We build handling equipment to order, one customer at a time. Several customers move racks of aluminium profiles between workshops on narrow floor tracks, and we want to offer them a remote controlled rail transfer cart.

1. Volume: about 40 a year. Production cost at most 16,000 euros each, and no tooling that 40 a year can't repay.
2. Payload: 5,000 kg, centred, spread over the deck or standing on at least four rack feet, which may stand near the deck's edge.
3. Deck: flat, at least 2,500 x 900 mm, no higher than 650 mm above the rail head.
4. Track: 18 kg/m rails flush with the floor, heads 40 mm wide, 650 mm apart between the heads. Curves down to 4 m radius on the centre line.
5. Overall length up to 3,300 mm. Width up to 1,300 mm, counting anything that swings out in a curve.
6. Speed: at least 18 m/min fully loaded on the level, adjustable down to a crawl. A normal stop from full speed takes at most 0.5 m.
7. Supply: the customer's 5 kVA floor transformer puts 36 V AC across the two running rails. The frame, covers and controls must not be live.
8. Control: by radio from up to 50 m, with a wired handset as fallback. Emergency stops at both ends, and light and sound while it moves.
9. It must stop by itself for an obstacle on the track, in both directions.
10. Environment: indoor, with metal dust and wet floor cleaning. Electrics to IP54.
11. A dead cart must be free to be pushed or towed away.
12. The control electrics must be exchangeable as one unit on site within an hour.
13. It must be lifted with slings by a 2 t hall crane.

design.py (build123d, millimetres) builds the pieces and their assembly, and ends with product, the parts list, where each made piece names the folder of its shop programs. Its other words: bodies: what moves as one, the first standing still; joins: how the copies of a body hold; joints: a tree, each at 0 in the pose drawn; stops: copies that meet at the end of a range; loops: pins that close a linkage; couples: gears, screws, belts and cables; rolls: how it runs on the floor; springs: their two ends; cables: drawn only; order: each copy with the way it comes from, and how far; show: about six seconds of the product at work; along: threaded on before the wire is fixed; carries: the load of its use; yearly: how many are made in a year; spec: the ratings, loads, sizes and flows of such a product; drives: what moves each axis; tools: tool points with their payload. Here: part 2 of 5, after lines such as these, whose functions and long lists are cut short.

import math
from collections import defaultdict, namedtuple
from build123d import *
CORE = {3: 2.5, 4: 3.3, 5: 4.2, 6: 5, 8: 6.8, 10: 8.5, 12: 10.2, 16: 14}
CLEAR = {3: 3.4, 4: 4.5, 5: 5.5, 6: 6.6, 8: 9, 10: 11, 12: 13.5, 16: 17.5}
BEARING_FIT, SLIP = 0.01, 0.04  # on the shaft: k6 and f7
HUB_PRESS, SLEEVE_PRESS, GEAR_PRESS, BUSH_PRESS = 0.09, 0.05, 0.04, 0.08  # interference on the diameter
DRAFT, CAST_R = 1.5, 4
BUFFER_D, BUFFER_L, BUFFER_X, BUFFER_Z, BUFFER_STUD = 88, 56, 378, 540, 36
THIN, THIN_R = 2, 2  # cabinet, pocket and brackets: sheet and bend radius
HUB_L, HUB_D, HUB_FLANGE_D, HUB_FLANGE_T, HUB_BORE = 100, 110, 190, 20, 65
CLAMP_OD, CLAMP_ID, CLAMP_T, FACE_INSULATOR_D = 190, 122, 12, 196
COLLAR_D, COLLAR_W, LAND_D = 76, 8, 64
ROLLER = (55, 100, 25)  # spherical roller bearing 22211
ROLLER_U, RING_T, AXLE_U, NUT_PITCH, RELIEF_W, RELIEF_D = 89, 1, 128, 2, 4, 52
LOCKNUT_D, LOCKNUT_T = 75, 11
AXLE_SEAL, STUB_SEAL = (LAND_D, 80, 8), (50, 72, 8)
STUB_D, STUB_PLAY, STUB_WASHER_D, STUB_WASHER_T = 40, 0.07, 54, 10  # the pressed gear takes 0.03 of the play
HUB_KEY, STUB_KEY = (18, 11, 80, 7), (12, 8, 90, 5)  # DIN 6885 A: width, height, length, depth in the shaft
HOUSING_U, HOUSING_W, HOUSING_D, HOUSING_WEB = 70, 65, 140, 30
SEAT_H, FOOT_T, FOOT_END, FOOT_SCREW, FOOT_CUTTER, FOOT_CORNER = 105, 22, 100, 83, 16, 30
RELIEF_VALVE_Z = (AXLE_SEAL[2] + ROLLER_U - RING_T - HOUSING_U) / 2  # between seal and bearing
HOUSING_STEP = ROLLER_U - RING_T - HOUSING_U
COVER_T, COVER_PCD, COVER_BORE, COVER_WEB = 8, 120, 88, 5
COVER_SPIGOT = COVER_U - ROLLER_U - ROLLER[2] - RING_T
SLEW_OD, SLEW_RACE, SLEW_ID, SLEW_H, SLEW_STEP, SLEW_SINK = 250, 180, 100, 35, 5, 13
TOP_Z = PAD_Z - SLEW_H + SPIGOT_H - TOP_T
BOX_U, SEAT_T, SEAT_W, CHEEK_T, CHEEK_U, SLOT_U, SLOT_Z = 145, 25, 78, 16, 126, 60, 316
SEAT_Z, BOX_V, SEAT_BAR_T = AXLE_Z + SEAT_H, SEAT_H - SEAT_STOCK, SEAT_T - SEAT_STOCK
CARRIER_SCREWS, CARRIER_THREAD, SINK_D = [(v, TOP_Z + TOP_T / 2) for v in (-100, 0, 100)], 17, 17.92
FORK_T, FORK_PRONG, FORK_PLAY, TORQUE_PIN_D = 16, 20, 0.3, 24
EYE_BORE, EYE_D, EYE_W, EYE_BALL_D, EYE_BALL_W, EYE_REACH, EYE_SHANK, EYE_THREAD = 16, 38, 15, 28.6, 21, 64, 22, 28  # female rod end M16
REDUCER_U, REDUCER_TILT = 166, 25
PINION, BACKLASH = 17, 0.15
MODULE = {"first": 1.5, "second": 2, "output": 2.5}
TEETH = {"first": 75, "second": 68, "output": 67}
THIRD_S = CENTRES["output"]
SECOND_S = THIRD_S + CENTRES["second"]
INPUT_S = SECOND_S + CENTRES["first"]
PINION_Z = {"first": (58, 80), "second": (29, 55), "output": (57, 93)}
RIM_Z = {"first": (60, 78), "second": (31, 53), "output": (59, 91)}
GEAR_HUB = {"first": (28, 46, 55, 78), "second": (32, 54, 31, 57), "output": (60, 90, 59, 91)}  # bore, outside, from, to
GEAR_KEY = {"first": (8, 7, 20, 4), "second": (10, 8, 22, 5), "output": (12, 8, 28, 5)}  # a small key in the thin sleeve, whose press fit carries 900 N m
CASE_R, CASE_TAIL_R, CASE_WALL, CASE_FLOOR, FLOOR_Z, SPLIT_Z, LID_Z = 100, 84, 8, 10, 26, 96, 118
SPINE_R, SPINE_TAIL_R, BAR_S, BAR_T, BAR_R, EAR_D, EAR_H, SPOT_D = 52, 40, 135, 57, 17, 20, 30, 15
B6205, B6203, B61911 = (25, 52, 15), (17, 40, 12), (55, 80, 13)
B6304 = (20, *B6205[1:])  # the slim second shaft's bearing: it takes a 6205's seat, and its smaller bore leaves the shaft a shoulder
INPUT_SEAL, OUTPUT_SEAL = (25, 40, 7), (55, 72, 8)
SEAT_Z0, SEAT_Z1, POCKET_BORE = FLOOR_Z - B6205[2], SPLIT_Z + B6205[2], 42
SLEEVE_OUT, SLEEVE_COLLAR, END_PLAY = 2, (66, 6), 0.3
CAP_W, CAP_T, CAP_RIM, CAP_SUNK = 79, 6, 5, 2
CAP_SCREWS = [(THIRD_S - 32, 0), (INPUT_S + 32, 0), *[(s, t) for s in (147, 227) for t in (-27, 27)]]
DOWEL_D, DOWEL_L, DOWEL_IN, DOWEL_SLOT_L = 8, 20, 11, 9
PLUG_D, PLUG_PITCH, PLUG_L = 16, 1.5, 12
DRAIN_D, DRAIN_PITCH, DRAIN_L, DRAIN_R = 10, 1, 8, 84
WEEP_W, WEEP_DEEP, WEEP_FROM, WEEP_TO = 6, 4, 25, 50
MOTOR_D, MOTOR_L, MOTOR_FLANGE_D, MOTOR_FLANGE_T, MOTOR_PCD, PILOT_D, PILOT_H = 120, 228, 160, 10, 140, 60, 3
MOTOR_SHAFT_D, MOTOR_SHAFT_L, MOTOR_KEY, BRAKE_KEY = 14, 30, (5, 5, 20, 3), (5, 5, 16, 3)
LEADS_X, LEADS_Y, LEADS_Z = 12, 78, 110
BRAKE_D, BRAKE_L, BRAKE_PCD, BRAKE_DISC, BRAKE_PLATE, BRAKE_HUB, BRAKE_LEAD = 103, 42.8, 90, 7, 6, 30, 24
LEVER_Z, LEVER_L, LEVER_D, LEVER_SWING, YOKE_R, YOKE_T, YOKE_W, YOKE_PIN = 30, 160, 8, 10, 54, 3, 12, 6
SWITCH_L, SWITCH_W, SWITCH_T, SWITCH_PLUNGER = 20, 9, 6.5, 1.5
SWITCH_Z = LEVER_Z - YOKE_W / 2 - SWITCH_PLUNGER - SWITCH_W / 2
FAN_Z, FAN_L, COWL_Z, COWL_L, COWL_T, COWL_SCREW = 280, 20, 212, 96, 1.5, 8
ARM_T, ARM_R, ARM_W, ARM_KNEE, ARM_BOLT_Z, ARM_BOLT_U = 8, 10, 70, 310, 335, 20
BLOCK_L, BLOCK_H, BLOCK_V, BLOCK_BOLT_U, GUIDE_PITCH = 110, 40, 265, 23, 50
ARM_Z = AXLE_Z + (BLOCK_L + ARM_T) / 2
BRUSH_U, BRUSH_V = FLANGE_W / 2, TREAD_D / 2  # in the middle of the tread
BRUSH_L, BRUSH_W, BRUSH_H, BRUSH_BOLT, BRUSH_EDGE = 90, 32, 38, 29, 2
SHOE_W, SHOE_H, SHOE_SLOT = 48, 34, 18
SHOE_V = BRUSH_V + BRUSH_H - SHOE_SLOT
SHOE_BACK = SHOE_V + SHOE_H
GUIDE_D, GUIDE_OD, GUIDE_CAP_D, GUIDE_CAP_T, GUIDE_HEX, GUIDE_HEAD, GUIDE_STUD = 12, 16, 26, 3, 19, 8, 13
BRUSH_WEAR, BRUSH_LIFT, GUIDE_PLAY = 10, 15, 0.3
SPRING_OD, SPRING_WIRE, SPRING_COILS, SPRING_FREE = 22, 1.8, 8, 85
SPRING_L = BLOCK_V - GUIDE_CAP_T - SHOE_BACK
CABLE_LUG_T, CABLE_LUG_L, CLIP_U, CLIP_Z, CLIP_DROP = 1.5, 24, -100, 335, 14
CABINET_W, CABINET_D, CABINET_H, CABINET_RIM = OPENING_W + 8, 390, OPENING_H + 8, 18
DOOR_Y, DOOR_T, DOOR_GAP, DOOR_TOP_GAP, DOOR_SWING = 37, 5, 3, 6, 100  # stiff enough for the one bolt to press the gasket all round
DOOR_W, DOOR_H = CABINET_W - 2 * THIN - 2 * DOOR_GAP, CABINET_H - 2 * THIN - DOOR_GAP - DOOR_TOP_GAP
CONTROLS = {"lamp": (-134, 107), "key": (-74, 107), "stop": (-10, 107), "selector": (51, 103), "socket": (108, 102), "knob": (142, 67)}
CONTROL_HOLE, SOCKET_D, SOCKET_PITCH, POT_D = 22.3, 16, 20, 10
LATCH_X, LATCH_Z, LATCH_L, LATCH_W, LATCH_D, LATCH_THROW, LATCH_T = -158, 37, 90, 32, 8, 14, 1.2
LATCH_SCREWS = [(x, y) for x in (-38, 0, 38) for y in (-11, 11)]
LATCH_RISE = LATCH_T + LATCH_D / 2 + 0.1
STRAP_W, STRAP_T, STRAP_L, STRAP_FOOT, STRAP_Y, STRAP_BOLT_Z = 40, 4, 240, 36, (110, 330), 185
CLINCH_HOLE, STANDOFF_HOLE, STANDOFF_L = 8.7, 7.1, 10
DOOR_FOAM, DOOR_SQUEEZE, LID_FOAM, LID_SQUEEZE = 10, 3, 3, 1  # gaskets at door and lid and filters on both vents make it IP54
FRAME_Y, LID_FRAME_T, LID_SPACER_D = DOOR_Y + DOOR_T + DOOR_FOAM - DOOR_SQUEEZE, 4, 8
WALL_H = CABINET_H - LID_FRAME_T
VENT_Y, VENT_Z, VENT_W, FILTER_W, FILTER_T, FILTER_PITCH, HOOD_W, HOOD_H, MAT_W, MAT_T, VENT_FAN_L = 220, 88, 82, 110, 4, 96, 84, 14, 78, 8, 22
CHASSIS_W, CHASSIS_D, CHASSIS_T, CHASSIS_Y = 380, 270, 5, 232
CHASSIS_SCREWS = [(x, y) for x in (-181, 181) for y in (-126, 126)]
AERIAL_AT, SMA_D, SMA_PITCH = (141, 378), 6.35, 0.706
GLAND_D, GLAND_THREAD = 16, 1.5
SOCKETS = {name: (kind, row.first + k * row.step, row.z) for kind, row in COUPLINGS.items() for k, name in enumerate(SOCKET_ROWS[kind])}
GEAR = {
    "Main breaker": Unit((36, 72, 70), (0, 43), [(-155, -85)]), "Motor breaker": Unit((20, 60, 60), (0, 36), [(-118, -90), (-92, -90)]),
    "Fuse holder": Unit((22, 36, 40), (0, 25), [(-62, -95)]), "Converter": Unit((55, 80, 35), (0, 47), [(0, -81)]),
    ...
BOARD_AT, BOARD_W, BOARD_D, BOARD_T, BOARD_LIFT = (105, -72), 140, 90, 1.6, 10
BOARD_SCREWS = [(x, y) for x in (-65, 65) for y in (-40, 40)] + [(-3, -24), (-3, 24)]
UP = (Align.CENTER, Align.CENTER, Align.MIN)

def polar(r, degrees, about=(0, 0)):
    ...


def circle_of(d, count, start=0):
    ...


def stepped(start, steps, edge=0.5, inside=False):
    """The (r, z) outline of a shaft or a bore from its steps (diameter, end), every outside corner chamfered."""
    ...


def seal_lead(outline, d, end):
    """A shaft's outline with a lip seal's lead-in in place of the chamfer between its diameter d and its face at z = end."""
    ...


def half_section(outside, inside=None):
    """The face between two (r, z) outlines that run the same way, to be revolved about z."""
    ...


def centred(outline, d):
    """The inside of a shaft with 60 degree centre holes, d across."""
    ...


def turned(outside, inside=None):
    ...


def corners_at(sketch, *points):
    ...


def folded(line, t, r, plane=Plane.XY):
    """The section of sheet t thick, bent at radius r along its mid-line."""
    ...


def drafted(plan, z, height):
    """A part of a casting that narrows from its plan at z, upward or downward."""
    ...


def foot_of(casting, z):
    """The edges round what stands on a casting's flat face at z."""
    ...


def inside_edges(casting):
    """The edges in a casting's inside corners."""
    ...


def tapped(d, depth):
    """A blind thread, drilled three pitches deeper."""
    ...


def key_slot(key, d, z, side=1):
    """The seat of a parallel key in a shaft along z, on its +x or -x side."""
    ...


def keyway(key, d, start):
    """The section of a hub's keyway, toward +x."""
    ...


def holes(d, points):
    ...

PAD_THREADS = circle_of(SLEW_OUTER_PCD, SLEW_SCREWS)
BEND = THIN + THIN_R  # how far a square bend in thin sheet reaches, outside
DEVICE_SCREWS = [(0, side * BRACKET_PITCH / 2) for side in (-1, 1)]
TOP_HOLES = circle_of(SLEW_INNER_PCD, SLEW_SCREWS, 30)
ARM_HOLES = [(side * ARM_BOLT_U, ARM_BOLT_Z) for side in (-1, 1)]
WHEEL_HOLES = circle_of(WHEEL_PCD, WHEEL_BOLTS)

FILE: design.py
def make_clamp_ring():
    with BuildPart() as ring:
        with BuildSketch():
            Circle(CLAMP_OD / 2)
            Circle(CLAMP_ID / 2, mode=Mode.SUBTRACT)
            holes(CLEAR[12], WHEEL_HOLES)
        extrude(amount=CLAMP_T / 2, both=True)
    return ring.part


JOURNAL_D, JOURNAL_END = ROLLER[0] + BEARING_FIT, ROLLER_U + ROLLER[2] - 1
THREAD_U = JOURNAL_END + RELIEF_W
STUB_U = REDUCER_U - SLEEVE_OUT
SLEEVE_END_U = REDUCER_U + LID_Z + SLEEVE_OUT
STUB_END, STUB_MID = SLEEVE_END_U - 2, (STUB_U + SLEEVE_END_U) / 2
AXLE_STEPS = [(ROLLER[0], -THREAD_U), (RELIEF_D, -JOURNAL_END), (JOURNAL_D, -ROLLER_U), (LAND_D, -HUB_L / 2 - COLLAR_W), (COLLAR_D, -HUB_L / 2),
              (HUB_BORE + HUB_PRESS, HUB_L / 2), (LAND_D, ROLLER_U), (JOURNAL_D, JOURNAL_END), (RELIEF_D, THREAD_U), (ROLLER[0], AXLE_U)]
IDLE_AXLE = stepped(-AXLE_U, AXLE_STEPS, 1)
DRIVE_AXLE = seal_lead(stepped(-STUB_END, [(STUB_D - STUB_PLAY, -STUB_U), (STUB_SEAL[0], -AXLE_U), *AXLE_STEPS], 1), STUB_SEAL[0], -STUB_U)
STUB_THREAD, AXLE_CENTRE = 28, 8


def make_idle_axle():
    with BuildPart() as axle:  # both ends take KM11 locknuts, M55 x 2
        revolve(half_section(IDLE_AXLE, centred(IDLE_AXLE, AXLE_CENTRE)), Axis.Z)
        extrude(key_slot(HUB_KEY, HUB_BORE, 0), HUB_KEY[1], mode=Mode.SUBTRACT)
    return axle.part


def make_drive_axle():
    with BuildPart() as axle:
        revolve(half_section(DRIVE_AXLE, centred(DRIVE_AXLE, AXLE_CENTRE)), Axis.Z)
        extrude(key_slot(HUB_KEY, HUB_BORE, 0), HUB_KEY[1], mode=Mode.SUBTRACT)
        extrude(key_slot(STUB_KEY, STUB_D, -STUB_MID), STUB_KEY[1], mode=Mode.SUBTRACT)
        with Locations(Location((0, 0, -STUB_END), (180, 0, 0))):
            tapped(12, STUB_THREAD)
    return axle.part


def make_axle_washer():
    with BuildPart() as washer:
        with BuildSketch():
            Circle(STUB_WASHER_D / 2)
            Circle(CLEAR[12] / 2, mode=Mode.SUBTRACT)
        extrude(amount=STUB_WASHER_T / 2, both=True)
    return washer.part


COVER_HOLES = circle_of(COVER_PCD, 4, 45)
HOUSING_BORE = [*stepped(0, [(AXLE_SEAL[1], HOUSING_STEP)], 1, inside=True)[:2], (AXLE_SEAL[1] / 2, HOUSING_STEP), (ROLLER[1] / 2, HOUSING_STEP),
                *stepped(HOUSING_STEP, [(ROLLER[1], HOUSING_W)], 1, inside=True)[2:]]
FOOT_SEAT = [(-FOOT_END - FOOT_CUTTER, SEAT_H - FOOT_T - FOOT_CUTTER / 2), (12 - FOOT_SCREW, SEAT_H - FOOT_T - FOOT_CUTTER / 2)]
COVER_THREAD, NIPPLE_THREAD, FOOT_INSET, STOCK = 16, 8, 6, 2.5


def housing_casting(stock=0):
    """Boss, two feet at right angles and the web between them, drafted from the middle plane."""
    face, back, web = SEAT_H + STOCK + 0.5, SEAT_H - FOOT_T - 2, FOOT_SCREW - 31
    with BuildSketch() as boss:
        Circle(HOUSING_D / 2)
    with BuildSketch() as feet:
        Polygon((-FOOT_END, back), (back, back), (back, -FOOT_END), (face, -FOOT_END), (face, face - FOOT_CORNER), (face - FOOT_CORNER, face), (-FOOT_END, face), align=None)
        fillet(corners_at(feet, (back, back)), 20)
    with BuildSketch() as panel:
        Polygon((-web, 0), (0, -web), (back + 8, -web), (back + 8, back + 8), (-web, back + 8), align=None)
    with BuildPart() as casting:
        for plan, height in ((boss, HOUSING_W / 2 + stock), (feet, HOUSING_W / 2 - FOOT_INSET), (panel, HOUSING_WEB / 2)):
            add(drafted(plan.sketch, HOUSING_W / 2, height))
        mirror(about=Plane.XY.offset(HOUSING_W / 2))
        fillet(inside_edges(casting.part), CAST_R)
    return casting.part


def make_bearing_housing():
    with BuildPart() as housing:  # alike about its diagonal, so it serves on both sides of a wheel
        add(housing_casting())
        for plane in (Plane.XZ.offset(-SEAT_H), Plane.ZY.offset(-SEAT_H)):
            split(bisect_by=plane, keep=Keep.TOP)
        with BuildSketch():  # seats of the screw heads
            for swap in (1, -1):
                start, end = (p[::swap] for p in FOOT_SEAT)
                SlotCenterPoint(((start[0] + end[0]) / 2, (start[1] + end[1]) / 2), end, FOOT_CUTTER)
        extrude(amount=HOUSING_W, mode=Mode.SUBTRACT)
        revolve(half_section(HOUSING_BORE), Axis.Z, mode=Mode.SUBTRACT)
        with Locations(Location((-FOOT_SCREW, SEAT_H, HOUSING_W / 2), (90, 0, 0)), Location((SEAT_H, -FOOT_SCREW, HOUSING_W / 2), (0, 90, 0))):
            Hole(CLEAR[16] / 2, FOOT_T + 1)
        with Locations(*[(x, y, HOUSING_W) for x, y in COVER_HOLES]):
            tapped(8, COVER_THREAD)
        with Locations(Plane((*polar(HOUSING_D / 2, 225), HOUSING_W / 2), z_dir=(-1, -1, 0))):
            CounterBoreHole(CORE[6] / 2, 3, NIPPLE_THREAD, (HOUSING_D - ROLLER[1]) / 2 + 2)
        with Locations(Plane((*polar(HOUSING_D / 2, 225), RELIEF_VALVE_Z), z_dir=(-1, -1, 0))):  # spent grease leaves here, and puts 65 N on a seal at most
            CounterBoreHole(CORE[6] / 2, 3, NIPPLE_THREAD, (HOUSING_D - AXLE_SEAL[1]) / 2 + 2)
    return housing.part


COVER_OUTSIDE = stepped(-COVER_SPIGOT, [(ROLLER[1] - SLIP, 0), (HOUSING_D - 2, COVER_T)], 1)
BLIND_INSIDE = [*stepped(-COVER_SPIGOT, [(COVER_BORE, 0)], inside=True)[:2], (COVER_BORE / 2, 0), (0, 0), (0, COVER_T)]
SEAL_INSIDE = stepped(-COVER_SPIGOT, [(COVER_BORE, -COVER_WEB), (STUB_SEAL[0] + 6, 0), (STUB_SEAL[1], COVER_T)], inside=True)


def bearing_cover(inside):
    with BuildPart() as cover:
        revolve(half_section(COVER_OUTSIDE, inside), Axis.Z)
        with Locations(*COVER_HOLES):
            Hole(CLEAR[8] / 2)
    return cover.part


def make_blind_cover():
    return bearing_cover(BLIND_INSIDE)


def make_seal_cover():
    return bearing_cover(SEAL_INSIDE)


# ---------------------------------------------------------------- reducer

def gear_outline(module, teeth, z):
    """Involute teeth of 20 degrees with rounded roots, the first on +x."""
    pitch, pressure = module * teeth / 2, math.radians(20)
    base, tip, root = pitch * math.cos(pressure), pitch + module, pitch - 1.25 * module
    start = max(base, root + 0.35 * module)
    involute = lambda r: math.tan(math.acos(base / r)) - math.acos(base / r)
    half = lambda r: math.degrees((math.pi * module / 2 - BACKLASH) / (2 * pitch) + involute(pitch) - involute(r))
    radii = [start + (tip - start) * (k / 4) ** 1.5 for k in range(5)]
    foot = min(half(start) + math.degrees(0.36 * module / root), 0.97 * 180 / teeth)
    fillet_of_root = [(root + (start - root) * (k / 3) ** 2, half(start) + (foot - half(start)) * (1 - k / 3) ** 1.6) for k in range(3)]
    flank = fillet_of_root + [(r, half(r)) for r in radii]
    with BuildSketch(Plane.XY.offset(z)) as outline:
        with BuildLine():
            edges = []
            for k in range(teeth):
                at = lambda r, angle: Vector(polar(r, 360 * k / teeth + angle))
                for side in (-1, 1):
                    points = [at(r, side * angle) for r, angle in flank]
                    edges += [Edge.make_spline(points[:4]), Edge.make_spline(points[3:])]
                edges += [Edge.make_three_point_arc(at(tip, -half(tip)), at(tip, 0), at(tip, half(tip))),
                          Edge.make_line(at(root, foot), at(root, 360 / teeth - foot))]
            add(edges)
        make_face()
    return outline.sketch


def tip_d(stage, teeth=PINION):
    return MODULE[stage] * (teeth + 2)


def gear_blank(stage):
    bore, hub, start, end = GEAR_HUB[stage]
    rim_start, rim_end = RIM_Z[stage]
    boss, tip = stepped(start, [(hub, end)]), tip_d(stage, TEETH[stage]) / 2
    outside = [*boss[:2], (hub / 2, rim_start)] * (start < rim_start) + [(tip, rim_start), (tip, rim_end)] + [(hub / 2, rim_end), *boss[2:]] * (end > rim_end)
    return outside, stepped(start, [(bore, end)], 1, inside=True)


def cut_teeth(stage, teeth, start, end):
    """What the hob takes from a blank."""
    with BuildPart() as gaps:
        with Locations((0, 0, start)):
            Cylinder(tip_d(stage, teeth) / 2 + 1, end - start, align=UP)
        extrude(gear_outline(MODULE[stage], teeth, start), end - start, dir=(0, 0, 1), mode=Mode.SUBTRACT)
    return gaps.part


def gear(stage):
    bore, hub, start, end = GEAR_HUB[stage]
    with BuildPart() as wheel:
        extrude(gear_outline(MODULE[stage], TEETH[stage], RIM_Z[stage][0]), RIM_Z[stage][1] - RIM_Z[stage][0], dir=(0, 0, 1))
        revolve(half_section(stepped(start, [(hub, end)])), Axis.Z)
        revolve(half_section(gear_blank(stage)[1]), Axis.Z, mode=Mode.SUBTRACT)
        extrude(keyway(GEAR_KEY[stage], bore, start), end - start, mode=Mode.SUBTRACT)
    return wheel.part


def make_first_gear():
    return gear("first")


def make_second_gear():
    return gear("second")


def make_output_gear():
    return gear("output")


def key_z(stage):
    return sum(GEAR_HUB[stage][2:]) / 2


def pinion_shaft(stage, start, before, after):
    """The outline of a shaft with its pinion's blank between the steps before and after it."""
    outline = stepped(start, [*before, (tip_d(stage), PINION_Z[stage][1]), *after])
    low, high = PINION_Z[stage]
    blank = [(tip_d(stage) / 2, low), (tip_d(stage) / 2, high)]
    first = next(k for k, (r, z) in enumerate(outline) if z >= low and r > before[-1][0] / 2 + 0.1)
    return outline[:first] + blank + outline[first + 4:]


JOURNAL, SECOND_JOURNAL = B6205[0] + BEARING_FIT, B6304[0] + BEARING_FIT
NECK_D, SOCKET_END, SOCKET_DEPTH, PINION_CENTRE = 21, 42, 33, 4
RUN_OUT_D, RUN_OUT_W, RUN_OUT_Z = 20, 4, PILOT_H + MOTOR_KEY[2] + 1
INPUT_SHAFT = seal_lead(pinion_shaft("first", PILOT_H, [(JOURNAL, FLOOR_Z), (30, SOCKET_END), (NECK_D, PINION_Z["first"][0])],
                                     [(NECK_D, SEAT_Z1 - B6203[2]), (B6203[0] + BEARING_FIT, SEAT_Z1)]), INPUT_SEAL[0], PILOT_H)
SECOND_SHAFT = pinion_shaft("second", SEAT_Z0, [(SECOND_JOURNAL, FLOOR_Z), (GEAR_HUB["first"][0], PINION_Z["second"][0])],
                            [(GEAR_HUB["first"][0] + GEAR_PRESS, SPLIT_Z), (SECOND_JOURNAL, SEAT_Z1)])
THIRD_SHAFT = pinion_shaft("output", SEAT_Z0, [(JOURNAL, FLOOR_Z), (GEAR_HUB["second"][0] + GEAR_PRESS, PINION_Z["output"][0])],
                           [(GEAR_HUB["second"][0], SPLIT_Z), (JOURNAL, SEAT_Z1)])


def make_input_shaft():
    with BuildPart() as shaft:
        revolve(half_section(INPUT_SHAFT, centred(INPUT_SHAFT, PINION_CENTRE)), Axis.Z)
        add(cut_teeth("first", PINION, *PINION_Z["first"]), mode=Mode.SUBTRACT)
        with Locations((0, 0, PILOT_H)):  # takes the motor's 14 x 30 shaft
            Cylinder(MOTOR_SHAFT_D / 2, SOCKET_DEPTH, align=UP, mode=Mode.SUBTRACT)
            Cone(MOTOR_SHAFT_D / 2 + 0.5, MOTOR_SHAFT_D / 2, 0.5, align=UP, mode=Mode.SUBTRACT)
        extrude(keyway(MOTOR_KEY, MOTOR_SHAFT_D, PILOT_H), RUN_OUT_Z - PILOT_H, mode=Mode.SUBTRACT)
        with Locations((0, 0, RUN_OUT_Z)):  # the slotting tool and its chip run out here
            Cylinder(RUN_OUT_D / 2, RUN_OUT_W, align=UP, mode=Mode.SUBTRACT)
    return shaft.part


def make_second_shaft():
    with BuildPart() as shaft:
        revolve(half_section(SECOND_SHAFT, centred(SECOND_SHAFT, PINION_CENTRE)), Axis.Z)
        add(cut_teeth("second", PINION, *PINION_Z["second"]), mode=Mode.SUBTRACT)
        extrude(key_slot(GEAR_KEY["first"], GEAR_HUB["first"][0], key_z("first")), GEAR_KEY["first"][1], mode=Mode.SUBTRACT)
    return shaft.part


def make_third_shaft():
    with BuildPart() as shaft:
        revolve(half_section(THIRD_SHAFT, centred(THIRD_SHAFT, PINION_CENTRE)), Axis.Z)
        add(cut_teeth("output", PINION, *PINION_Z["output"]), mode=Mode.SUBTRACT)
        extrude(key_slot(GEAR_KEY["second"], GEAR_HUB["second"][0], key_z("second")), GEAR_KEY["second"][1], mode=Mode.SUBTRACT)
    return shaft.part


SLEEVE_JOURNAL, SLEEVE_SEAT = B61911[0] + BEARING_FIT, GEAR_HUB["output"][0]
SLEEVE_OUTSIDE = stepped(-SLEEVE_OUT, [(SLEEVE_JOURNAL, FLOOR_Z), (SLEEVE_SEAT, RIM_Z["output"][0] - SLEEVE_COLLAR[1]), (SLEEVE_COLLAR[0], RIM_Z["output"][0]),
                                       (SLEEVE_SEAT + SLEEVE_PRESS, SPLIT_Z), (SLEEVE_JOURNAL, LID_Z + SLEEVE_OUT)], 1)
SLEEVE_OUTSIDE = seal_lead(seal_lead(SLEEVE_OUTSIDE, OUTPUT_SEAL[0], -SLEEVE_OUT), OUTPUT_SEAL[0], LID_Z + SLEEVE_OUT)
SLEEVE_INSIDE = stepped(-SLEEVE_OUT, [(STUB_D, LID_Z + SLEEVE_OUT)], 1, inside=True)


def make_output_sleeve():
    with BuildPart() as sleeve:
        revolve(half_section(SLEEVE_OUTSIDE, SLEEVE_INSIDE), Axis.Z)
        extrude(keyway(STUB_KEY, STUB_D, -SLEEVE_OUT), LID_Z + 2 * SLEEVE_OUT, mode=Mode.SUBTRACT)
        extrude(key_slot(GEAR_KEY["output"], SLEEVE_SEAT, key_z("output"), -1), GEAR_KEY["output"][1], mode=Mode.SUBTRACT)
    return sleeve.part


def belt(r0, r1):
    """Two circles, at the output and the input, and their tangents."""
    lean = 90 - math.degrees(math.asin((r0 - r1) / INPUT_S))
    with BuildLine() as line:
        head = ThreePointArc(polar(r0, lean), (-r0, 0), polar(r0, -lean))
        tail = ThreePointArc(polar(r1, -lean, (INPUT_S, 0)), (INPUT_S + r1, 0), polar(r1, lean, (INPUT_S, 0)))
        Line(head @ 1, tail @ 0)
        Line(tail @ 1, head @ 0)
    return Face(line.wire())


def on_wall(s, side):
    return s, side * round(CASE_R + 1 - (CASE_R - CASE_TAIL_R) * s / INPUT_S)


HEAD_EARS, TAIL_EARS = (72, 144, 216, 288), (-68, 0, 68)
LID_SCREWS = [*[polar(CASE_R + 1, a) for a in HEAD_EARS], *[polar(CASE_TAIL_R + 1, a, (INPUT_S, 0)) for a in TAIL_EARS], on_wall(150, 1), on_wall(150, -1)]
DOWELS = [on_wall(75, 1), on_wall(215, -1)]
DOWEL_LINE = (Vector(DOWELS[1]) - DOWELS[0]).normalized()
MOTOR_SCREWS = [polar(MOTOR_PCD / 2, a, (INPUT_S, 0)) for a in (45, 135, 225, 315)]
BAR_ENDS = [(BAR_S, -BAR_T), (BAR_S, BAR_T)]
DRAINS = [polar(DRAIN_R, side * (90 + REDUCER_TILT)) for side in (-1, 1)]  # on either drive one lies lowest and drains; the other sets the oil's level, 49 above the axle
WEEPS = [[(INPUT_S, side * t) for t in (WEEP_TO, WEEP_FROM)] for side in (-1, 1)]
LID_THREAD, MOTOR_THREAD, CAP_THREAD = 19, 15, 13
SPOT_Z = SPLIT_Z + CASE_FLOOR - 1.5


def inner_corners(sketch):
    """The corners of an outline at which its edges don't run on smoothly."""
    ends = [(edge @ t, edge % t) for edge in sketch.edges() for t in (0, 1)]
    tangents = lambda vertex: [way for point, way in ends if (point - Vector(vertex)).length < 1e-3]
    return [vertex for vertex in sketch.vertices() if abs(Vector.dot(*tangents(vertex))) < 0.999]


def joint_plan():
    with BuildSketch() as plan:
        add(belt(CASE_R, CASE_TAIL_R))
        with Locations(*[Location((s, t), math.degrees(math.atan2(-t, min(max(s, 0), INPUT_S) - s))) for s, t in LID_SCREWS + DOWELS]):
            Circle(EAR_D / 2)
        fillet(inner_corners(plan), 6)
    return plan.sketch


def boss_plan(motor):
    with BuildSketch() as plan:
        add(belt(SPINE_R, SPINE_TAIL_R))
        with Locations((BAR_S, 0)):
            SlotCenterToCenter(2 * BAR_T, 2 * BAR_R, rotation=90)
        if motor:
            with Locations((INPUT_S, 0)):
                SlotCenterToCenter(MOTOR_PCD, 22, rotation=45)
                SlotCenterToCenter(MOTOR_PCD, 22, rotation=-45)
        fillet(inner_corners(plan), 5)
    return plan.sketch


def case_room(stock=0):
    grow = stock * math.tan(math.radians(DRAFT))
    with BuildPart() as room:
        add(drafted(belt(CASE_R - CASE_WALL + grow, CASE_TAIL_R - CASE_WALL + grow), SPLIT_Z + stock, FLOOR_Z - SPLIT_Z - stock))
        fillet(room.edges().group_by(Axis.Z)[0], CAST_R)
    return room.part


def case_casting(stock=0):
    """The case before its room is cored out."""
    base = FLOOR_Z - CASE_FLOOR
    with BuildPart() as case:
        add(drafted(belt(CASE_R - 0.5, CASE_TAIL_R - 0.5), SPLIT_Z, base - SPLIT_Z))
        add(drafted(joint_plan(), SPLIT_Z + stock, -EAR_H - stock))
        add(drafted(boss_plan(motor=True), base, -base - stock))
        fillet(foot_of(case, base), CAST_R)
    return case.part


def lid_casting(stock=0):
    with BuildPart() as lid:
        add(drafted(joint_plan(), SPLIT_Z - stock, CASE_FLOOR + stock))
        add(drafted(boss_plan(motor=False), SPLIT_Z + CASE_FLOOR, LID_Z - SPLIT_Z - CASE_FLOOR + stock))
        fillet(foot_of(lid, SPLIT_Z + CASE_FLOOR), CAST_R)
    return lid.part


OUTPUT_SEAT_Z = FLOOR_Z - B61911[2]
CASE_BORES = {0: stepped(0, [(OUTPUT_SEAL[1], OUTPUT_SEAT_Z), (B61911[1], FLOOR_Z)], inside=True),
              INPUT_S: stepped(0, [(PILOT_D, PILOT_H), (INPUT_SEAL[1], SEAT_Z0), (B6205[1], FLOOR_Z)], inside=True),
              **{s: [(POCKET_BORE / 2, SEAT_Z0 - 2), *stepped(SEAT_Z0 - 2, [(POCKET_BORE, SEAT_Z0), (B6205[1], FLOOR_Z)], inside=True)[2:]] for s in (THIRD_S, SECOND_S)}}
CAPPED = {THIRD_S: B6205[1], SECOND_S: B6205[1], INPUT_S: B6203[1]}
LID_BORES = {0: stepped(SPLIT_Z, [(B61911[1], SPLIT_Z + B61911[2] + END_PLAY), (OUTPUT_SEAL[1], LID_Z)], inside=True),
             **{s: stepped(SPLIT_Z, [(d, LID_Z)], inside=True) for s, d in CAPPED.items()}}


def bores(table):
    for s, outline in table.items():
        revolve(Pos(s, 0, 0) * half_section(outline), Axis((s, 0, 0), (0, 0, 1)), mode=Mode.SUBTRACT)


def make_reducer_case():
    with BuildPart() as case:  # alike about its line of centres but for the dowels and their ears, so it serves left and right
        add(case_casting())
        add(case_room(), mode=Mode.SUBTRACT)
        bores(CASE_BORES)
        with Locations(*[(s, t, SPLIT_Z) for s, t in LID_SCREWS]):
            tapped(8, LID_THREAD)
        with Locations(*[(s, t, SPLIT_Z) for s, t in DOWELS]):
            Hole(DOWEL_D / 2, DOWEL_IN + 2)
        with Locations(*[Location((s, t, 0), (180, 0, 0)) for s, t in MOTOR_SCREWS]):
            tapped(8, MOTOR_THREAD)
        with Locations(*BAR_ENDS):  # the upper takes the torque pin, set in thread sealant, the lower a plug
            Hole(PLUG_D / 2, FLOOR_Z + 1)
        with BuildSketch():  # what passes the input seal drips out here, ahead of the motor
            for outer, inner in WEEPS:
                SlotCenterPoint((Vector(outer) + inner) / 2, inner, WEEP_W)
        extrude(amount=WEEP_DEEP, mode=Mode.SUBTRACT)
    return case.part


def make_reducer_lid():
    with BuildPart() as lid:  # set on the case with liquid sealant
        add(lid_casting())
        bores(LID_BORES)
        with Locations(*[(s, t, SPOT_Z + 2) for s, t in LID_SCREWS]):
            CounterBoreHole(CLEAR[8] / 2, SPOT_D / 2, 2)
        with Locations(DOWELS[0]):  # the first dowel places the lid
            Hole(DOWEL_D / 2)
        with BuildSketch(Plane((*DOWELS[1], SPLIT_Z), x_dir=DOWEL_LINE)):  # the second clocks it, in a slot 8 H7 wide that points at the first
            SlotOverall(DOWEL_SLOT_L, DOWEL_D)
        extrude(amount=CASE_FLOOR, mode=Mode.SUBTRACT)
        with Locations(*BAR_ENDS):  # the upper one is the filler and takes the breather; all three wheels dip, and the input seal stays 40 above the oil
            Hole(PLUG_D / 2)
        with Locations(*[(s, t, SPOT_Z + 2) for s, t in DRAINS]):
            CounterBoreHole(DRAIN_D / 2, SPOT_D / 2, 2)
        with Locations(*[(s, t, LID_Z) for s, t in CAP_SCREWS]):
            tapped(6, CAP_THREAD)
    return lid.part


CAP_SPIGOT, CAP_PLAY = LID_Z - SEAT_Z1 - END_PLAY, 0.2


def make_reducer_cover():
    with BuildPart() as cover:  # its three spigots hold the bearings' outer rings; set on the lid with liquid sealant
        with BuildSketch():
            SlotCenterPoint(((THIRD_S + INPUT_S) / 2, 0), (INPUT_S, 0), CAP_W)
            holes(CLEAR[6], CAP_SCREWS)
        extrude(amount=CAP_T)
        for s, d in CAPPED.items():
            with Locations((s, 0, -CAP_SPIGOT)):
                Cylinder((d - CAP_PLAY) / 2, CAP_SPIGOT, align=UP)
                Cylinder(d / 2 - CAP_RIM, CAP_SUNK, align=UP, mode=Mode.SUBTRACT)
    return cover.part


TORQUE_HEX, TORQUE_STUD, TORQUE_RELIEF = 30, FLOOR_Z - 2, 13.7
TORQUE_COLLAR = REDUCER_U - BOX_U - FORK_T - 1
TORQUE_PIN = stepped(-TORQUE_STUD, [(PLUG_D, -3), (TORQUE_RELIEF, 0), (2 * TORQUE_HEX, TORQUE_COLLAR), (TORQUE_PIN_D - SLIP, TORQUE_COLLAR + FORK_T)], 1)


def hexagon(flats, start):
    with BuildSketch(Plane.XY.offset(start)) as section:
        RegularPolygon(flats / 2, 6, major_radius=False)
    return section.sketch

def make_torque_pin():
    with BuildPart() as pin:
        revolve(half_section(TORQUE_PIN), Axis.Z)
        extrude(hexagon(TORQUE_HEX, -TORQUE_STUD), 2 * TORQUE_HEX, mode=Mode.INTERSECT)
    return pin.part


# ---------------------------------------------------------------- current collector

ARM_ROOT = BOX_V + CHEEK_T + ARM_T / 2
ARM_LINE = [(ARM_ROOT, TOP_Z - 6), (ARM_ROOT, ARM_KNEE), (ARM_ROOT + ARM_KNEE - ARM_Z, ARM_Z), (BLOCK_V + BLOCK_H, ARM_Z)]
BLOCK_BOLTS = [(side * BLOCK_BOLT_U, BLOCK_V + BLOCK_H / 2) for side in (-1, 1)]
GUIDES = [(side * GUIDE_PITCH / 2, 0) for side in (-1, 1)]
BLOCK_THREAD = 20


def make_collector_arm():
    with BuildPart() as arm:  # y away from the wheel, z the height above the floor
        extrude(folded(ARM_LINE, ARM_T, ARM_R, Plane.YZ), ARM_W / 2, both=True)
        with Locations(*[Location((x, ARM_ROOT, z), (90, 0, 0)) for x, z in ARM_HOLES]):
            Hole(CLEAR[10] / 2, ARM_T)
        with Locations(*[(x, y, ARM_Z) for x, y in BLOCK_BOLTS]):
            Hole(CLEAR[8] / 2, ARM_T)
    return arm.part


def make_guide_block():
    with BuildPart() as block:  # insulates the collector from the cart
        Box(BLOCK_L, ARM_W, BLOCK_H, align=UP)
        with Locations(*GUIDES):
            Hole(GUIDE_OD / 2)
        with Locations(*[Location((BLOCK_L / 2, side * BLOCK_BOLT_U, BLOCK_H / 2), (0, 90, 0)) for side in (-1, 1)]):
            tapped(8, BLOCK_THREAD)
    return block.part


GUIDE_FOOT, GUIDE_TOP = SHOE_BACK + BRUSH_LIFT - BLOCK_V, BLOCK_H - 1
GUIDE_OUTSIDE = stepped(GUIDE_FOOT, [(GUIDE_OD, -GUIDE_CAP_T), (GUIDE_CAP_D, 0), (GUIDE_OD + BUSH_PRESS, GUIDE_TOP)])
GUIDE_INSIDE = [(GUIDE_D / 2, GUIDE_FOOT), (GUIDE_D / 2, GUIDE_TOP)]


def make_guide_bush():
    return turned(GUIDE_OUTSIDE, GUIDE_INSIDE)  # the spring keeps its cap against the block; its foot ends the lift


POST_L, GUIDE_RELIEF = BLOCK_V + BLOCK_H + BRUSH_WEAR - SHOE_BACK, 6.4  # its head stops a worn brush, with the shoe still 10 off the tread
GUIDE_POST = stepped(-GUIDE_STUD, [(8, -2), (GUIDE_RELIEF, 0), (GUIDE_D - GUIDE_PLAY, POST_L), (2 * GUIDE_HEX, POST_L + GUIDE_HEAD)], 0.8)


def make_guide_post():
    with BuildPart() as post:
        revolve(half_section(GUIDE_POST), Axis.Z)
        extrude(hexagon(GUIDE_HEX, -GUIDE_STUD), 2 * POST_L, mode=Mode.INTERSECT)
    return post.part


SHOE_BOLT_Z, BRUSH_PLAY = BRUSH_V + BRUSH_BOLT - SHOE_V, 0.2


def make_collector_shoe():
    with BuildPart() as shoe:
        Box(BRUSH_L, SHOE_W, SHOE_H, align=UP)
        Box(BRUSH_L, BRUSH_W + BRUSH_PLAY, SHOE_SLOT, align=UP, mode=Mode.SUBTRACT)
        with Locations(*GUIDES):
            Hole(4)
        with Locations(*[Location((x, -SHOE_W / 2, SHOE_BOLT_Z), (90, 0, 0)) for x, _ in GUIDES]):
            CounterBoreHole(3, CLEAR[6] / 2, SHOE_W / 2)
    return shoe.part


def make_collector_spring():
    with BuildPart() as spring:
        with BuildSketch():
            Circle(SPRING_OD / 2)
            Circle(SPRING_OD / 2 - SPRING_WIRE, mode=Mode.SUBTRACT)
        extrude(amount=SPRING_L)
    return spring.part


# ---------------------------------------------------------------- cabinet

WALL_X = (CABINET_W - THIN) / 2
TRAY_LINE = [(-WALL_X, WALL_H), (-WALL_X, THIN / 2), (WALL_X, THIN / 2), (WALL_X, WALL_H)]
STANDOFFS = [(x, CHASSIS_Y + y) for x, y in CHASSIS_SCREWS]
FILTER_SCREWS = [(x * FILTER_PITCH / 2, y * FILTER_PITCH / 2) for x in (-1, 1) for y in (-1, 1)]
KEEP_PLAY, FILTER_CLINCH_HOLE = 0.75, 5.4
KEEP_AT, KEEP_D = (DOOR_Y - LATCH_RISE + KEEP_PLAY - 0.05, LATCH_Z), LATCH_D + 2 * KEEP_PLAY  # the bolt bears on its front edge


def make_cabinet_tray():
    with BuildPart() as tray:
        extrude(folded(TRAY_LINE, THIN, THIN_R, Plane.XZ), CABINET_D - THIN, dir=(0, 1, 0))
        with BuildSketch(Plane.YZ):
            with Locations((VENT_Y, VENT_Z)):
                RectangleRounded(VENT_W, VENT_W, 6)
                with Locations(*FILTER_SCREWS):
                    Circle(FILTER_CLINCH_HOLE / 2)
            with Locations(*[(y, STRAP_BOLT_Z) for y in STRAP_Y]):
                Circle(CLINCH_HOLE / 2)
        extrude(amount=CABINET_W, both=True, mode=Mode.SUBTRACT)
        with Locations(Location((-WALL_X, *KEEP_AT), (0, 90, 0))):
            Hole(KEEP_D / 2, THIN)
        with Locations(*STANDOFFS):
            Hole(STANDOFF_HOLE / 2, THIN)
        with Locations(AERIAL_AT):
            Hole(6.5 / 2, THIN)
    return tray.part


def make_gland_plate():
    with BuildPart() as plate:  # the cabinet's back wall, where every outside cable is plugged in
        with BuildSketch() as plan:
            Rectangle(CABINET_W, WALL_H, align=(Align.CENTER, Align.MIN))
            fillet(plan.vertices().group_by(Axis.Y)[0], BEND)
            holes(GLAND_D + 0.2, [(x, z) for _, x, z in SOCKETS.values()])
        extrude(amount=THIN / 2, both=True)
    return plate.part


LID_MID, LID_FRAME_L = (FRAME_Y + CABINET_D) / 2, CABINET_D - FRAME_Y
LID_X, LID_Y = (CABINET_W - CABINET_RIM) / 2, (LID_FRAME_L - CABINET_RIM) / 2
LID_HOLES = [(k * LID_X / 3, LID_MID + side * LID_Y) for k in (-3, -1, 1, 3) for side in (-1, 1)] + [(side * LID_X, LID_MID) for side in (-1, 1)]
LID_GAP = LID_FOAM - LID_SQUEEZE


def lid_rim(hole, thickness):
    with BuildPart() as rim:
        with BuildSketch():
            with Locations((0, LID_MID)):
                Rectangle(CABINET_W, LID_FRAME_L)
                RectangleRounded(CABINET_W - 2 * CABINET_RIM, LID_FRAME_L - 2 * CABINET_RIM, 2, mode=Mode.SUBTRACT)
            holes(hole, LID_HOLES)
        extrude(amount=thickness)
    return rim.part


def make_lid_frame():
    return lid_rim(4, LID_FRAME_T)  # seam-welded onto the four walls, it is the gasket's unbroken seat


def make_lid_gasket():
    return lid_rim(LID_SPACER_D, LID_FOAM)  # drawn free; the spacers in its holes limit the squeeze


def make_cabinet_lid():
    with BuildPart() as lid:
        with BuildSketch():
            RectangleRounded(CABINET_W, CABINET_D - BEND, 3, align=(Align.CENTER, Align.MIN))
            holes(CLEAR[4], [(x, y - BEND) for x, y in LID_HOLES])
        extrude(amount=THIN / 2, both=True)
    return lid.part


DOOR_MID = THIN + DOOR_GAP + DOOR_H / 2
DOORWAY = (DOOR_W - 2 * DOOR_FOAM, DOOR_H - 2 * DOOR_FOAM)
SOCKET_SCREWS = [(x * SOCKET_PITCH / 2, y * SOCKET_PITCH / 2) for x in (-1, 1) for y in (-1, 1)]
DOOR_HOLES = {CONTROL_HOLE: [CONTROLS[name] for name in ("lamp", "key", "stop", "selector")], SOCKET_D + 0.2: [CONTROLS["socket"]], POT_D + 0.2: [CONTROLS["knob"]]}
DOOR_THREADS = [(LATCH_X + x, LATCH_Z + z) for x, z in LATCH_SCREWS] + [(CONTROLS["socket"][0] + x, CONTROLS["socket"][1] + z) for x, z in SOCKET_SCREWS]


def make_cabinet_door():
    with BuildPart() as door:  # y up from the cabinet's underside
        with BuildSketch():
            with Locations((0, DOOR_MID)):
                RectangleRounded(DOOR_W, DOOR_H, 2)
            for d, points in {**DOOR_HOLES, 3: DOOR_THREADS}.items():
                holes(d, points)
        extrude(amount=DOOR_T / 2, both=True)
    return door.part


def make_door_frame():
    with BuildPart() as frame:  # seam-welded into the tray behind the door
        with BuildSketch() as plan:
            with Locations((0, THIN)):
                Rectangle(CABINET_W - 2 * THIN, WALL_H - THIN, align=(Align.CENTER, Align.MIN))
            fillet(plan.vertices().group_by(Axis.Y)[0], THIN_R)
            with Locations((0, DOOR_MID)):
                RectangleRounded(*DOORWAY, 4, mode=Mode.SUBTRACT)
        extrude(amount=THIN / 2, both=True)
    return frame.part


def make_door_gasket():
    with BuildPart() as gasket:  # drawn free
        with BuildSketch():
            with Locations((0, DOOR_MID)):
                RectangleRounded(DOOR_W, DOOR_H, 4)
                RectangleRounded(*DOORWAY, 4, mode=Mode.SUBTRACT)
        extrude(amount=DOOR_FOAM)
    return gasket.part


def feet_of(name):
    dx, dy = GEAR[name].foot
    return [(x + side * dx, y + side * dy) for x, y in GEAR[name].places for side in (-1, 1)]


BOARD_POSTS = [(BOARD_AT[0] + x, BOARD_AT[1] + y) for x, y in BOARD_SCREWS]
CHASSIS_THREADS = {4: [p for name in GEAR for p in feet_of(name)], 3: BOARD_POSTS}


def make_chassis_plate():
    with BuildPart() as plate:  # spreads the heat of bridge, controller and converter
        with BuildSketch():
            RectangleRounded(CHASSIS_W, CHASSIS_D, 4)
            holes(CLEAR[5], CHASSIS_SCREWS)
            for d, points in CHASSIS_THREADS.items():
                holes(d, points)
        extrude(amount=CHASSIS_T / 2, both=True)
    return plate.part


def make_relay_board():
    with BuildPart() as board:
        with BuildSketch():
            Rectangle(BOARD_W, BOARD_D)
            holes(3.2, BOARD_SCREWS)
        extrude(amount=BOARD_T)
    return board.part


# ---------------------------------------------------------------- bought parts

HEXAGON = {6: (10, 4), 8: (13, 5.3), 10: (16, 6.4), 12: (18, 7.5), 16: (24, 10)}  # across flats, height
CAP_HEAD = {3: (5.5, 2.5), 4: (7, 3), 5: (8.5, 4), 6: (10, 5), 8: (13, 6), 10: (16, 8), 12: (18, 10), 16: (24, 14)}  # diameter, key
BUTTON_HEAD = {3: (5.7, 1.65, 2), 4: (7.6, 2.2, 2.5), 5: (9.5, 2.75, 3), 6: (10.5, 3.3, 4)}  # diameter, height, key


def shank(d, length):
    lead = min(0.6, 0.12 * d)
    return [(d / 2 - lead, -length), (d / 2, lead - length), (d / 2, 0)]


def make_hexagon_bolt(d, length):
    with BuildPart() as bolt:
        revolve(half_section(shank(d, length)), Axis.Z)
        extrude(hexagon(HEXAGON[d][0], 0), HEXAGON[d][1])
    return bolt.part


def make_cap_screw(d, length):
    head, key = CAP_HEAD[d]
    with BuildPart() as screw:
        revolve(half_section([*shank(d, length), (head / 2, 0), (head / 2, 0.9 * d), (head / 2 - 0.09 * d, d)]), Axis.Z)
        extrude(hexagon(key, 0.45 * d), d, mode=Mode.SUBTRACT)
    return screw.part


def make_button_screw(d, length):
    head, height, key = BUTTON_HEAD[d]
    with BuildPart() as screw:
        with BuildSketch(Plane.XZ):
            with BuildLine():
                Polyline((0.2 * head, height), (0, height), (0, -length), *shank(d, length), (head / 2, 0), (head / 2, 0.15 * height))
                RadiusArc((head / 2, 0.15 * height), (0.2 * head, height), -0.55 * head)
            make_face()
        revolve(axis=Axis.Z)
        extrude(hexagon(key, 0.4 * height), height, mode=Mode.SUBTRACT)
    return screw.part


def make_countersunk_screw(d, length):
    with BuildPart() as screw:
        revolve(half_section([*shank(d, length)[:2], (d / 2, (d - SINK_D) / 2), (SINK_D / 2, 0)]), Axis.Z)
        extrude(hexagon(5, -3), 3, mode=Mode.SUBTRACT)
    return screw.part


def make_ring(bore, outside, width, start=0, edge=0):
    outer = stepped(start, [(outside, start + width)], edge)
    return turned(outer, stepped(start, [(bore, start + width)], edge, inside=True))


def make_nut(flats, bore, start, height):
    with BuildPart() as nut:
        extrude(hexagon(flats, start), height)
        Hole(bore / 2, abs(start) + height)
    return nut.part


JAM_NUT_T, TIE_NUT_T, TIE_NUT_L = 8, 14.8, 19.6


def make_tie_nut():
    with BuildPart() as nut:  # with a nylon insert
        add(make_nut(HEXAGON[16][0], 16, 0, TIE_NUT_T))
        add(make_ring(16, 22, TIE_NUT_L - TIE_NUT_T, TIE_NUT_T))
    return nut.part


def make_rod_end():
    with BuildPart() as body:  # the ball's bore runs along y, the shank down z
        Cylinder(EYE_D / 2, EYE_W, rotation=(90, 0, 0))
        fillet(body.edges().filter_by(GeomType.CIRCLE), 2)
        with Locations((0, 0, -EYE_REACH)):
            Cylinder(EYE_SHANK / 2 - 0.5, EYE_REACH - EYE_D / 2 + 2, align=UP)
        extrude(hexagon(EYE_SHANK, -EYE_REACH), 8)
        with Locations((0, 0, -EYE_REACH)):
            Cylinder(EYE_BORE / 2, EYE_THREAD, align=UP, mode=Mode.SUBTRACT)
        Sphere(EYE_BALL_D / 2 + 0.03, mode=Mode.SUBTRACT)
    return body.part


def make_rod_end_ball():
    with BuildPart() as ball:
        Sphere(EYE_BALL_D / 2)
        Box(EYE_D, EYE_BALL_W, EYE_D, mode=Mode.INTERSECT)
        Cylinder(EYE_BORE / 2, EYE_BALL_W, rotation=(90, 0, 0), mode=Mode.SUBTRACT)
    return ball.part


def make_clinch_nut(d, shank_d, outside, height):
    return turned([(shank_d / 2, -0.9), (shank_d / 2, 0), (outside / 2, 0), (outside / 2, height)], [(d / 2, -0.9), (d / 2, height)])


def make_key(key):
    with BuildPart() as bar:  # stands on the floor of its seat, long along x
        with BuildSketch():
            SlotOverall(key[2], key[0])
        extrude(amount=key[1])
    return bar.part


def raceway(size, gap):
    """Where the two rings of a bearing meet."""
    bore, outside, width = size  # the rolling elements stand as a ridge on the inner ring
    r, ridge = bore / 2 + 0.16 * (outside - bore) + gap, (outside - bore) / 12
    return [(r, 0), (r, width / 2 - ridge), (r + ridge, width / 2), (r, width / 2 + ridge), (r, width)]


def make_inner_ring(size):
    return turned(raceway(size, 0), stepped(0, [(size[0], size[2])], inside=True))


def make_outer_ring(size):
    return turned(stepped(0, [(size[1], size[2])]), raceway(size, 0.05))


def make_shaft_seal(size):
    bore, outside, w = size
    r, h = bore / 2, (outside - bore) / 2
    case = [(0.93, 0), (1, 0.1), (1, 0.9), (0.93, 1), (0.74, 1), (0.74, 0.28)]
    lip = [(0.3, 0.28), (0.4, 0.6), (0.36, 0.95), (0.23, 0.95), (0, 0.72), (0.2, 0.28), (0.22, 0)]
    with BuildPart() as seal:  # its open side faces the oil at +z
        with BuildSketch(Plane.XZ):
            Polygon(*[(r + a * h, b * w) for a, b in case], *[(r + a * w, b * w) for a, b in lip], align=None)
        revolve(axis=Axis.Z)
    return seal.part


def make_locknut():
    with BuildPart() as nut:
        revolve(half_section([(LOCKNUT_D / 2 - 4, 0), (LOCKNUT_D / 2, 4), (LOCKNUT_D / 2, LOCKNUT_T)], [(ROLLER[0] / 2, 0), (ROLLER[0] / 2, LOCKNUT_T)]), Axis.Z)
        with PolarLocations(LOCKNUT_D / 2, 4):
            Box(6, 7, LOCKNUT_T, align=UP, mode=Mode.SUBTRACT)
    return nut.part


def make_grease_nipple():
    with BuildPart() as nipple:
        revolve(half_section([(3, -5.5), (3, 3), (2.2, 3), (2.2, 5.5), (3.25, 7.5), (2.2, 10)], [(1, -5.5), (1, 10)]), Axis.Z)
        add(make_nut(7, 6, 0, 3))
    return nipple.part


def make_relief_valve():
    with BuildPart() as valve:  # its poppet and spring lie under the cap
        revolve(half_section([(3, -5.5), (3, 4), (3.5, 4), (3.5, 9)], [(1.5, -5.5), (1.5, 8), (0, 8), (0, 9)]), Axis.Z)
        add(make_nut(8, 6, 0, 4))
        with Locations(Location((0, 0, 6), (90, 0, 0))):
            Hole(1)
    return valve.part


def make_screw_plug(d, length, head):
    with BuildPart() as plug:  # its seal lies in a groove under the head
        revolve(half_section([*shank(d, length), (head / 2, 0), (head / 2, 3)]), Axis.Z)
        extrude(hexagon(d / 2, 3), -0.5 * d, mode=Mode.SUBTRACT)
    return plug.part


def make_breather_plug():
    with BuildPart() as plug:  # its filter and baffle lie under the cap
        revolve(half_section([*shank(PLUG_D, PLUG_L), (PLUG_D / 2, 6), (9, 6), (9, 13), (8, 14)], [(2, -PLUG_L), (2, 11), (0, 11), (0, 14)]), Axis.Z)
        add(make_nut(21, PLUG_D, 0, 6))
        with Locations(Location((0, 0, 9), (90, 0, 0))):
            Hole(1.5)
    return plug.part


def slewing_race(gap):
    """The raceway between the two rings, from below upward."""
    r, mid = SLEW_RACE / 2 + gap, SLEW_H / 2
    return [(r, mid - 7), (r + 7, mid), (r, mid + 7)]


def make_slewing_inner_ring():
    top, race = SLEW_H - SLEW_STEP, SLEW_RACE / 2 - 0.05
    with BuildPart() as ring:
        revolve(half_section([(race, 0), *slewing_race(-0.05), (race, top)], [(SLEW_ID / 2, 0), (SLEW_ID / 2, top)]), Axis.Z)
        with Locations(*TOP_HOLES):
            Hole(6)
    return ring.part


def make_slewing_outer_ring():
    race = SLEW_RACE / 2 + 0.05
    with BuildPart() as ring:
        revolve(half_section([(SLEW_OD / 2, SLEW_STEP), (SLEW_OD / 2, SLEW_H)], [(race, SLEW_STEP), *slewing_race(0.05), (race, SLEW_H)]), Axis.Z)
        with Locations(*[Location((x, y, SLEW_STEP), (180, 0, 0)) for x, y in PAD_THREADS]):
            CounterBoreHole(CLEAR[12] / 2, 10, SLEW_SINK)
    return ring.part


BRAKE_SCREWS = circle_of(BRAKE_PCD, 3, 30)
BRAKE_THREAD, ARMATURE_D, ROTOR_D = 16, 84, 17
YOKE_PIVOTS = [Location((side * BRAKE_D / 2, 0, LEVER_Z), (0, 90, 0)) for side in (-1, 1)]
COWL_SCREWS = [Plane((side * (MOTOR_D / 2 + COWL_T), 0, COWL_Z + COWL_SCREW), z_dir=(side, 0, 0)) for side in (-1, 1)]


def make_motor_stator():
    body = [(PILOT_D / 2 - SLIP / 2, -PILOT_H + 0.5), (PILOT_D / 2 - SLIP / 2, 0), (MOTOR_FLANGE_D / 2, 0), (MOTOR_FLANGE_D / 2, MOTOR_FLANGE_T), (MOTOR_D / 2, MOTOR_FLANGE_T), (MOTOR_D / 2, MOTOR_L)]
    bore, room = ROTOR_D / 2 + 0.03, ARMATURE_D / 2 + 1
    with BuildPart() as stator:  # z from its flange toward its tail
        revolve(half_section(body, [(bore, -PILOT_H + 0.5), (bore, 24), (room, 24), (room, MOTOR_L - 22), (bore, MOTOR_L - 22), (bore, MOTOR_L)]), Axis.Z)
        with Locations((0, LEADS_Y - 6, LEADS_Z + 45)):  # terminal box
            Box(60, 40, 70)
        with Locations(*[(side * LEADS_X, LEADS_Y, LEADS_Z) for side in (-1, 1)]):
            Cylinder(9, 10, align=UP)
        with Locations(*[Location((side * MOTOR_D / 2, 0, MOTOR_L - 40), (0, 90, 0)) for side in (-1, 1)]):  # brush caps
            Cylinder(13, 14)
        with PolarLocations(MOTOR_PCD / 2, 4, 45):
            Hole(CLEAR[8] / 2, MOTOR_FLANGE_T)
        with Locations(*[(x, y, MOTOR_L) for x, y in BRAKE_SCREWS]):
            Hole(2.5, BRAKE_THREAD)
        with Locations(*COWL_SCREWS):
            Hole(2, 11)
    return stator.part


MOTOR_KEY_Z, BRAKE_KEY_Z = -PILOT_H - MOTOR_KEY[2] / 2, MOTOR_L + 10


def make_motor_rotor():
    steps = [(MOTOR_SHAFT_D - 0.02, 0), (ROTOR_D, 24.1), (24, 35), (ARMATURE_D, 165), (50, 200), (24, MOTOR_L - 22.1), (ROTOR_D, MOTOR_L), (MOTOR_SHAFT_D - 0.02, FAN_Z + FAN_L)]
    with BuildPart() as rotor:  # shaft, armature and commutator
        revolve(half_section(stepped(-MOTOR_SHAFT_L, steps)), Axis.Z)
        for key, z in ((MOTOR_KEY, MOTOR_KEY_Z), (BRAKE_KEY, BRAKE_KEY_Z)):
            extrude(key_slot(key, MOTOR_SHAFT_D, z), key[1], mode=Mode.SUBTRACT)
    return rotor.part


def make_brake_body():
    coil = BRAKE_DISC + BRAKE_PLATE + 0.2
    with BuildPart() as body:  # coil housing with its springs, on three sleeves
        add(make_ring(BRAKE_HUB + 1, BRAKE_D, BRAKE_L - coil, coil, 1))
        with Locations(*BRAKE_SCREWS):
            Cylinder(4.5, coil, align=UP)
            Hole(2.65, BRAKE_L)
        with Locations(*YOKE_PIVOTS):
            Hole(YOKE_PIN / 2 + 0.05, 8)
    return body.part


def make_brake_lever():
    with BuildPart() as lever:  # the hand release; the bolts by which it draws the plate back, and its catch, lie inside the unit
        with BuildSketch(Plane.XY.offset(LEVER_Z)):
            Circle(YOKE_R + YOKE_T)
            Circle(YOKE_R, mode=Mode.SUBTRACT)
            with Locations((0, YOKE_W / 2)):
                Rectangle(MOTOR_D, MOTOR_D, align=(Align.CENTER, Align.MAX), mode=Mode.INTERSECT)
        extrude(amount=YOKE_W / 2, both=True)
        with Locations(*YOKE_PIVOTS):
            Cylinder(YOKE_PIN / 2, 8)
        with Locations(Location((0, -YOKE_R - 1, LEVER_Z), (90, 0, 0))):  # the knob is reached from under the wheel panel
            Cylinder(LEVER_D / 2, LEVER_L - YOKE_R - 1, align=UP)
        with Locations((0, -LEVER_L, LEVER_Z)):
            Sphere(10)
    return lever.part


def make_brake_switch():
    with BuildPart() as switch:  # on the coil housing's rim; it is closed only while the release lies home on its plunger, which is drawn pressed in
        with BuildSketch(Plane.XY.offset(SWITCH_Z)):
            with Locations((0, -BRAKE_D / 2 - SWITCH_T)):
                Rectangle(SWITCH_L, 2 * SWITCH_T, align=(Align.CENTER, Align.MIN))
            Circle(BRAKE_D / 2, mode=Mode.SUBTRACT)
        extrude(amount=SWITCH_W / 2, both=True)
        with Locations((0, -YOKE_R - YOKE_T / 2, SWITCH_Z + SWITCH_W / 2)):
            Cylinder(YOKE_T / 2, SWITCH_PLUNGER, align=UP)
    return switch.part


def make_brake_plate():
    with BuildPart() as plate:
        add(make_ring(BRAKE_HUB + 1, BRAKE_D - 1, BRAKE_PLATE, BRAKE_DISC))
        with Locations(*BRAKE_SCREWS):
            Hole(4.7, BRAKE_L)
    return plate.part


def make_brake_disc():
    with BuildPart() as disc:
        add(make_ring(MOTOR_SHAFT_D, BRAKE_PCD - 11, BRAKE_DISC))
        add(make_ring(MOTOR_SHAFT_D, BRAKE_HUB, 20))
        extrude(keyway(BRAKE_KEY, MOTOR_SHAFT_D, 0), 20, mode=Mode.SUBTRACT)
    return disc.part


def make_motor_fan():
    with BuildPart() as fan:
        add(make_ring(MOTOR_SHAFT_D - 0.06, 26, FAN_L))
        add(make_ring(26, BRAKE_D - 10, 2))
        with PolarLocations(33, 9):
            Box(42, 2, FAN_L - 2, align=UP)
    return fan.part


def make_fan_cowl():
    with BuildPart() as cowl:
        Cylinder(MOTOR_D / 2 + COWL_T, COWL_L, align=UP)
        fillet(cowl.edges().sort_by(Axis.Z)[-1], 6)
        with BuildPart(mode=Mode.SUBTRACT) as room:
            Cylinder(MOTOR_D / 2, COWL_L - COWL_T, align=UP)
            fillet(room.edges().sort_by(Axis.Z)[-1], 6 - COWL_T)
        with BuildSketch(Plane.XY.offset(COWL_L)):  # air in at the end, out at the sides
            with PolarLocations(32, 12):
                SlotOverall(36, 6)
        extrude(amount=-COWL_T, mode=Mode.SUBTRACT)
        with Locations((0, 0, COWL_L / 2 - 12)):
            with PolarLocations(MOTOR_D / 2, 6):
                Box(12, 7, 30, mode=Mode.SUBTRACT)
        with Locations(Location((0, MOTOR_D / 2, MOTOR_L + BRAKE_LEAD - COWL_Z), (90, 0, 0))):
            Hole(5, 4)
        with Locations((0, -MOTOR_D / 2, 0)):  # the hand release swings in this slot
            Box(LEVER_D + 2, 12, FAN_Z - COWL_Z - 4, align=UP, mode=Mode.SUBTRACT)
        with Locations(*[Pos(0, 0, -COWL_Z) * Location(p) for p in COWL_SCREWS]):
            Hole(CLEAR[4] / 2, 4)
    return cowl.part


def make_carbon_brush():
    with BuildPart() as brush:  # z = 0 is the middle of its face, which is bedded to the tread; 26 kPa new, 16 kPa worn, and 2.4 A/cm2 at 68 A
        with BuildSketch(Plane.XZ) as section:
            with Locations((0, BRUSH_H)):
                Rectangle(BRUSH_L, 2 * BRUSH_H, align=(Align.CENTER, Align.MAX))
            with Locations((0, -BRUSH_V)):
                Circle(BRUSH_V, mode=Mode.SUBTRACT)
            chamfer(section.vertices().group_by(Axis.Y)[0], BRUSH_EDGE)
            holes(6.2, [(x, BRUSH_BOLT) for x, _ in GUIDES])
        extrude(amount=BRUSH_W / 2, both=True)
    return brush.part


def make_cable_lug():
    with BuildPart() as lug:  # its barrel points along +y
        with BuildSketch():
            Circle(6.5)
            Rectangle(9, 12, align=(Align.CENTER, Align.MIN))
            Circle(3.2, mode=Mode.SUBTRACT)
        extrude(amount=CABLE_LUG_T)
        with Locations(Location((0, CABLE_LUG_L - 7, 4.5), (90, 0, 0))):
            Cylinder(4.4, 14)
    return lug.part


def make_cable_clip():
    with BuildPart() as clip:  # the cable runs along x, CLIP_DROP from the screw
        with BuildSketch(Plane.YZ):
            with Locations((-CLIP_DROP, 5.5)):
                Circle(5.5)
            with Locations((-CLIP_DROP, 0)):
                Rectangle(CLIP_DROP + 7, 1.6, align=Align.MIN)
            with Locations((-CLIP_DROP, 5.5)):
                Circle(4.1, mode=Mode.SUBTRACT)
        extrude(amount=6, both=True)
        Hole(3.2)
    return clip.part


def make_buffer():
    r, rib, groove = BUFFER_D / 2, BUFFER_L / 3, 3.5
    with BuildPart() as buffer:  # cellular polyurethane on a steel plate with an M16 stud
        with BuildSketch(Plane.XZ) as section:
            Polygon((0, -BUFFER_STUD), *shank(16, BUFFER_STUD), (r, 0), (r, BUFFER_L), (0, BUFFER_L), align=None)
            fillet(corners_at(section, (r, BUFFER_L)), 3)
            with Locations((r, rib), (r, 2 * rib)):
                Circle(groove, mode=Mode.SUBTRACT)
        revolve(axis=Axis.Z)
    return buffer.part


SENSOR, BEACON_D, BEACON_H, DEVICE_THREAD = (32, 80, 27), 70, 105, 10


def device_threads():
    with Locations(*[Location((x, y, 0), (180, 0, 0)) for x, y in DEVICE_SCREWS]):
        Hole(2, DEVICE_THREAD)
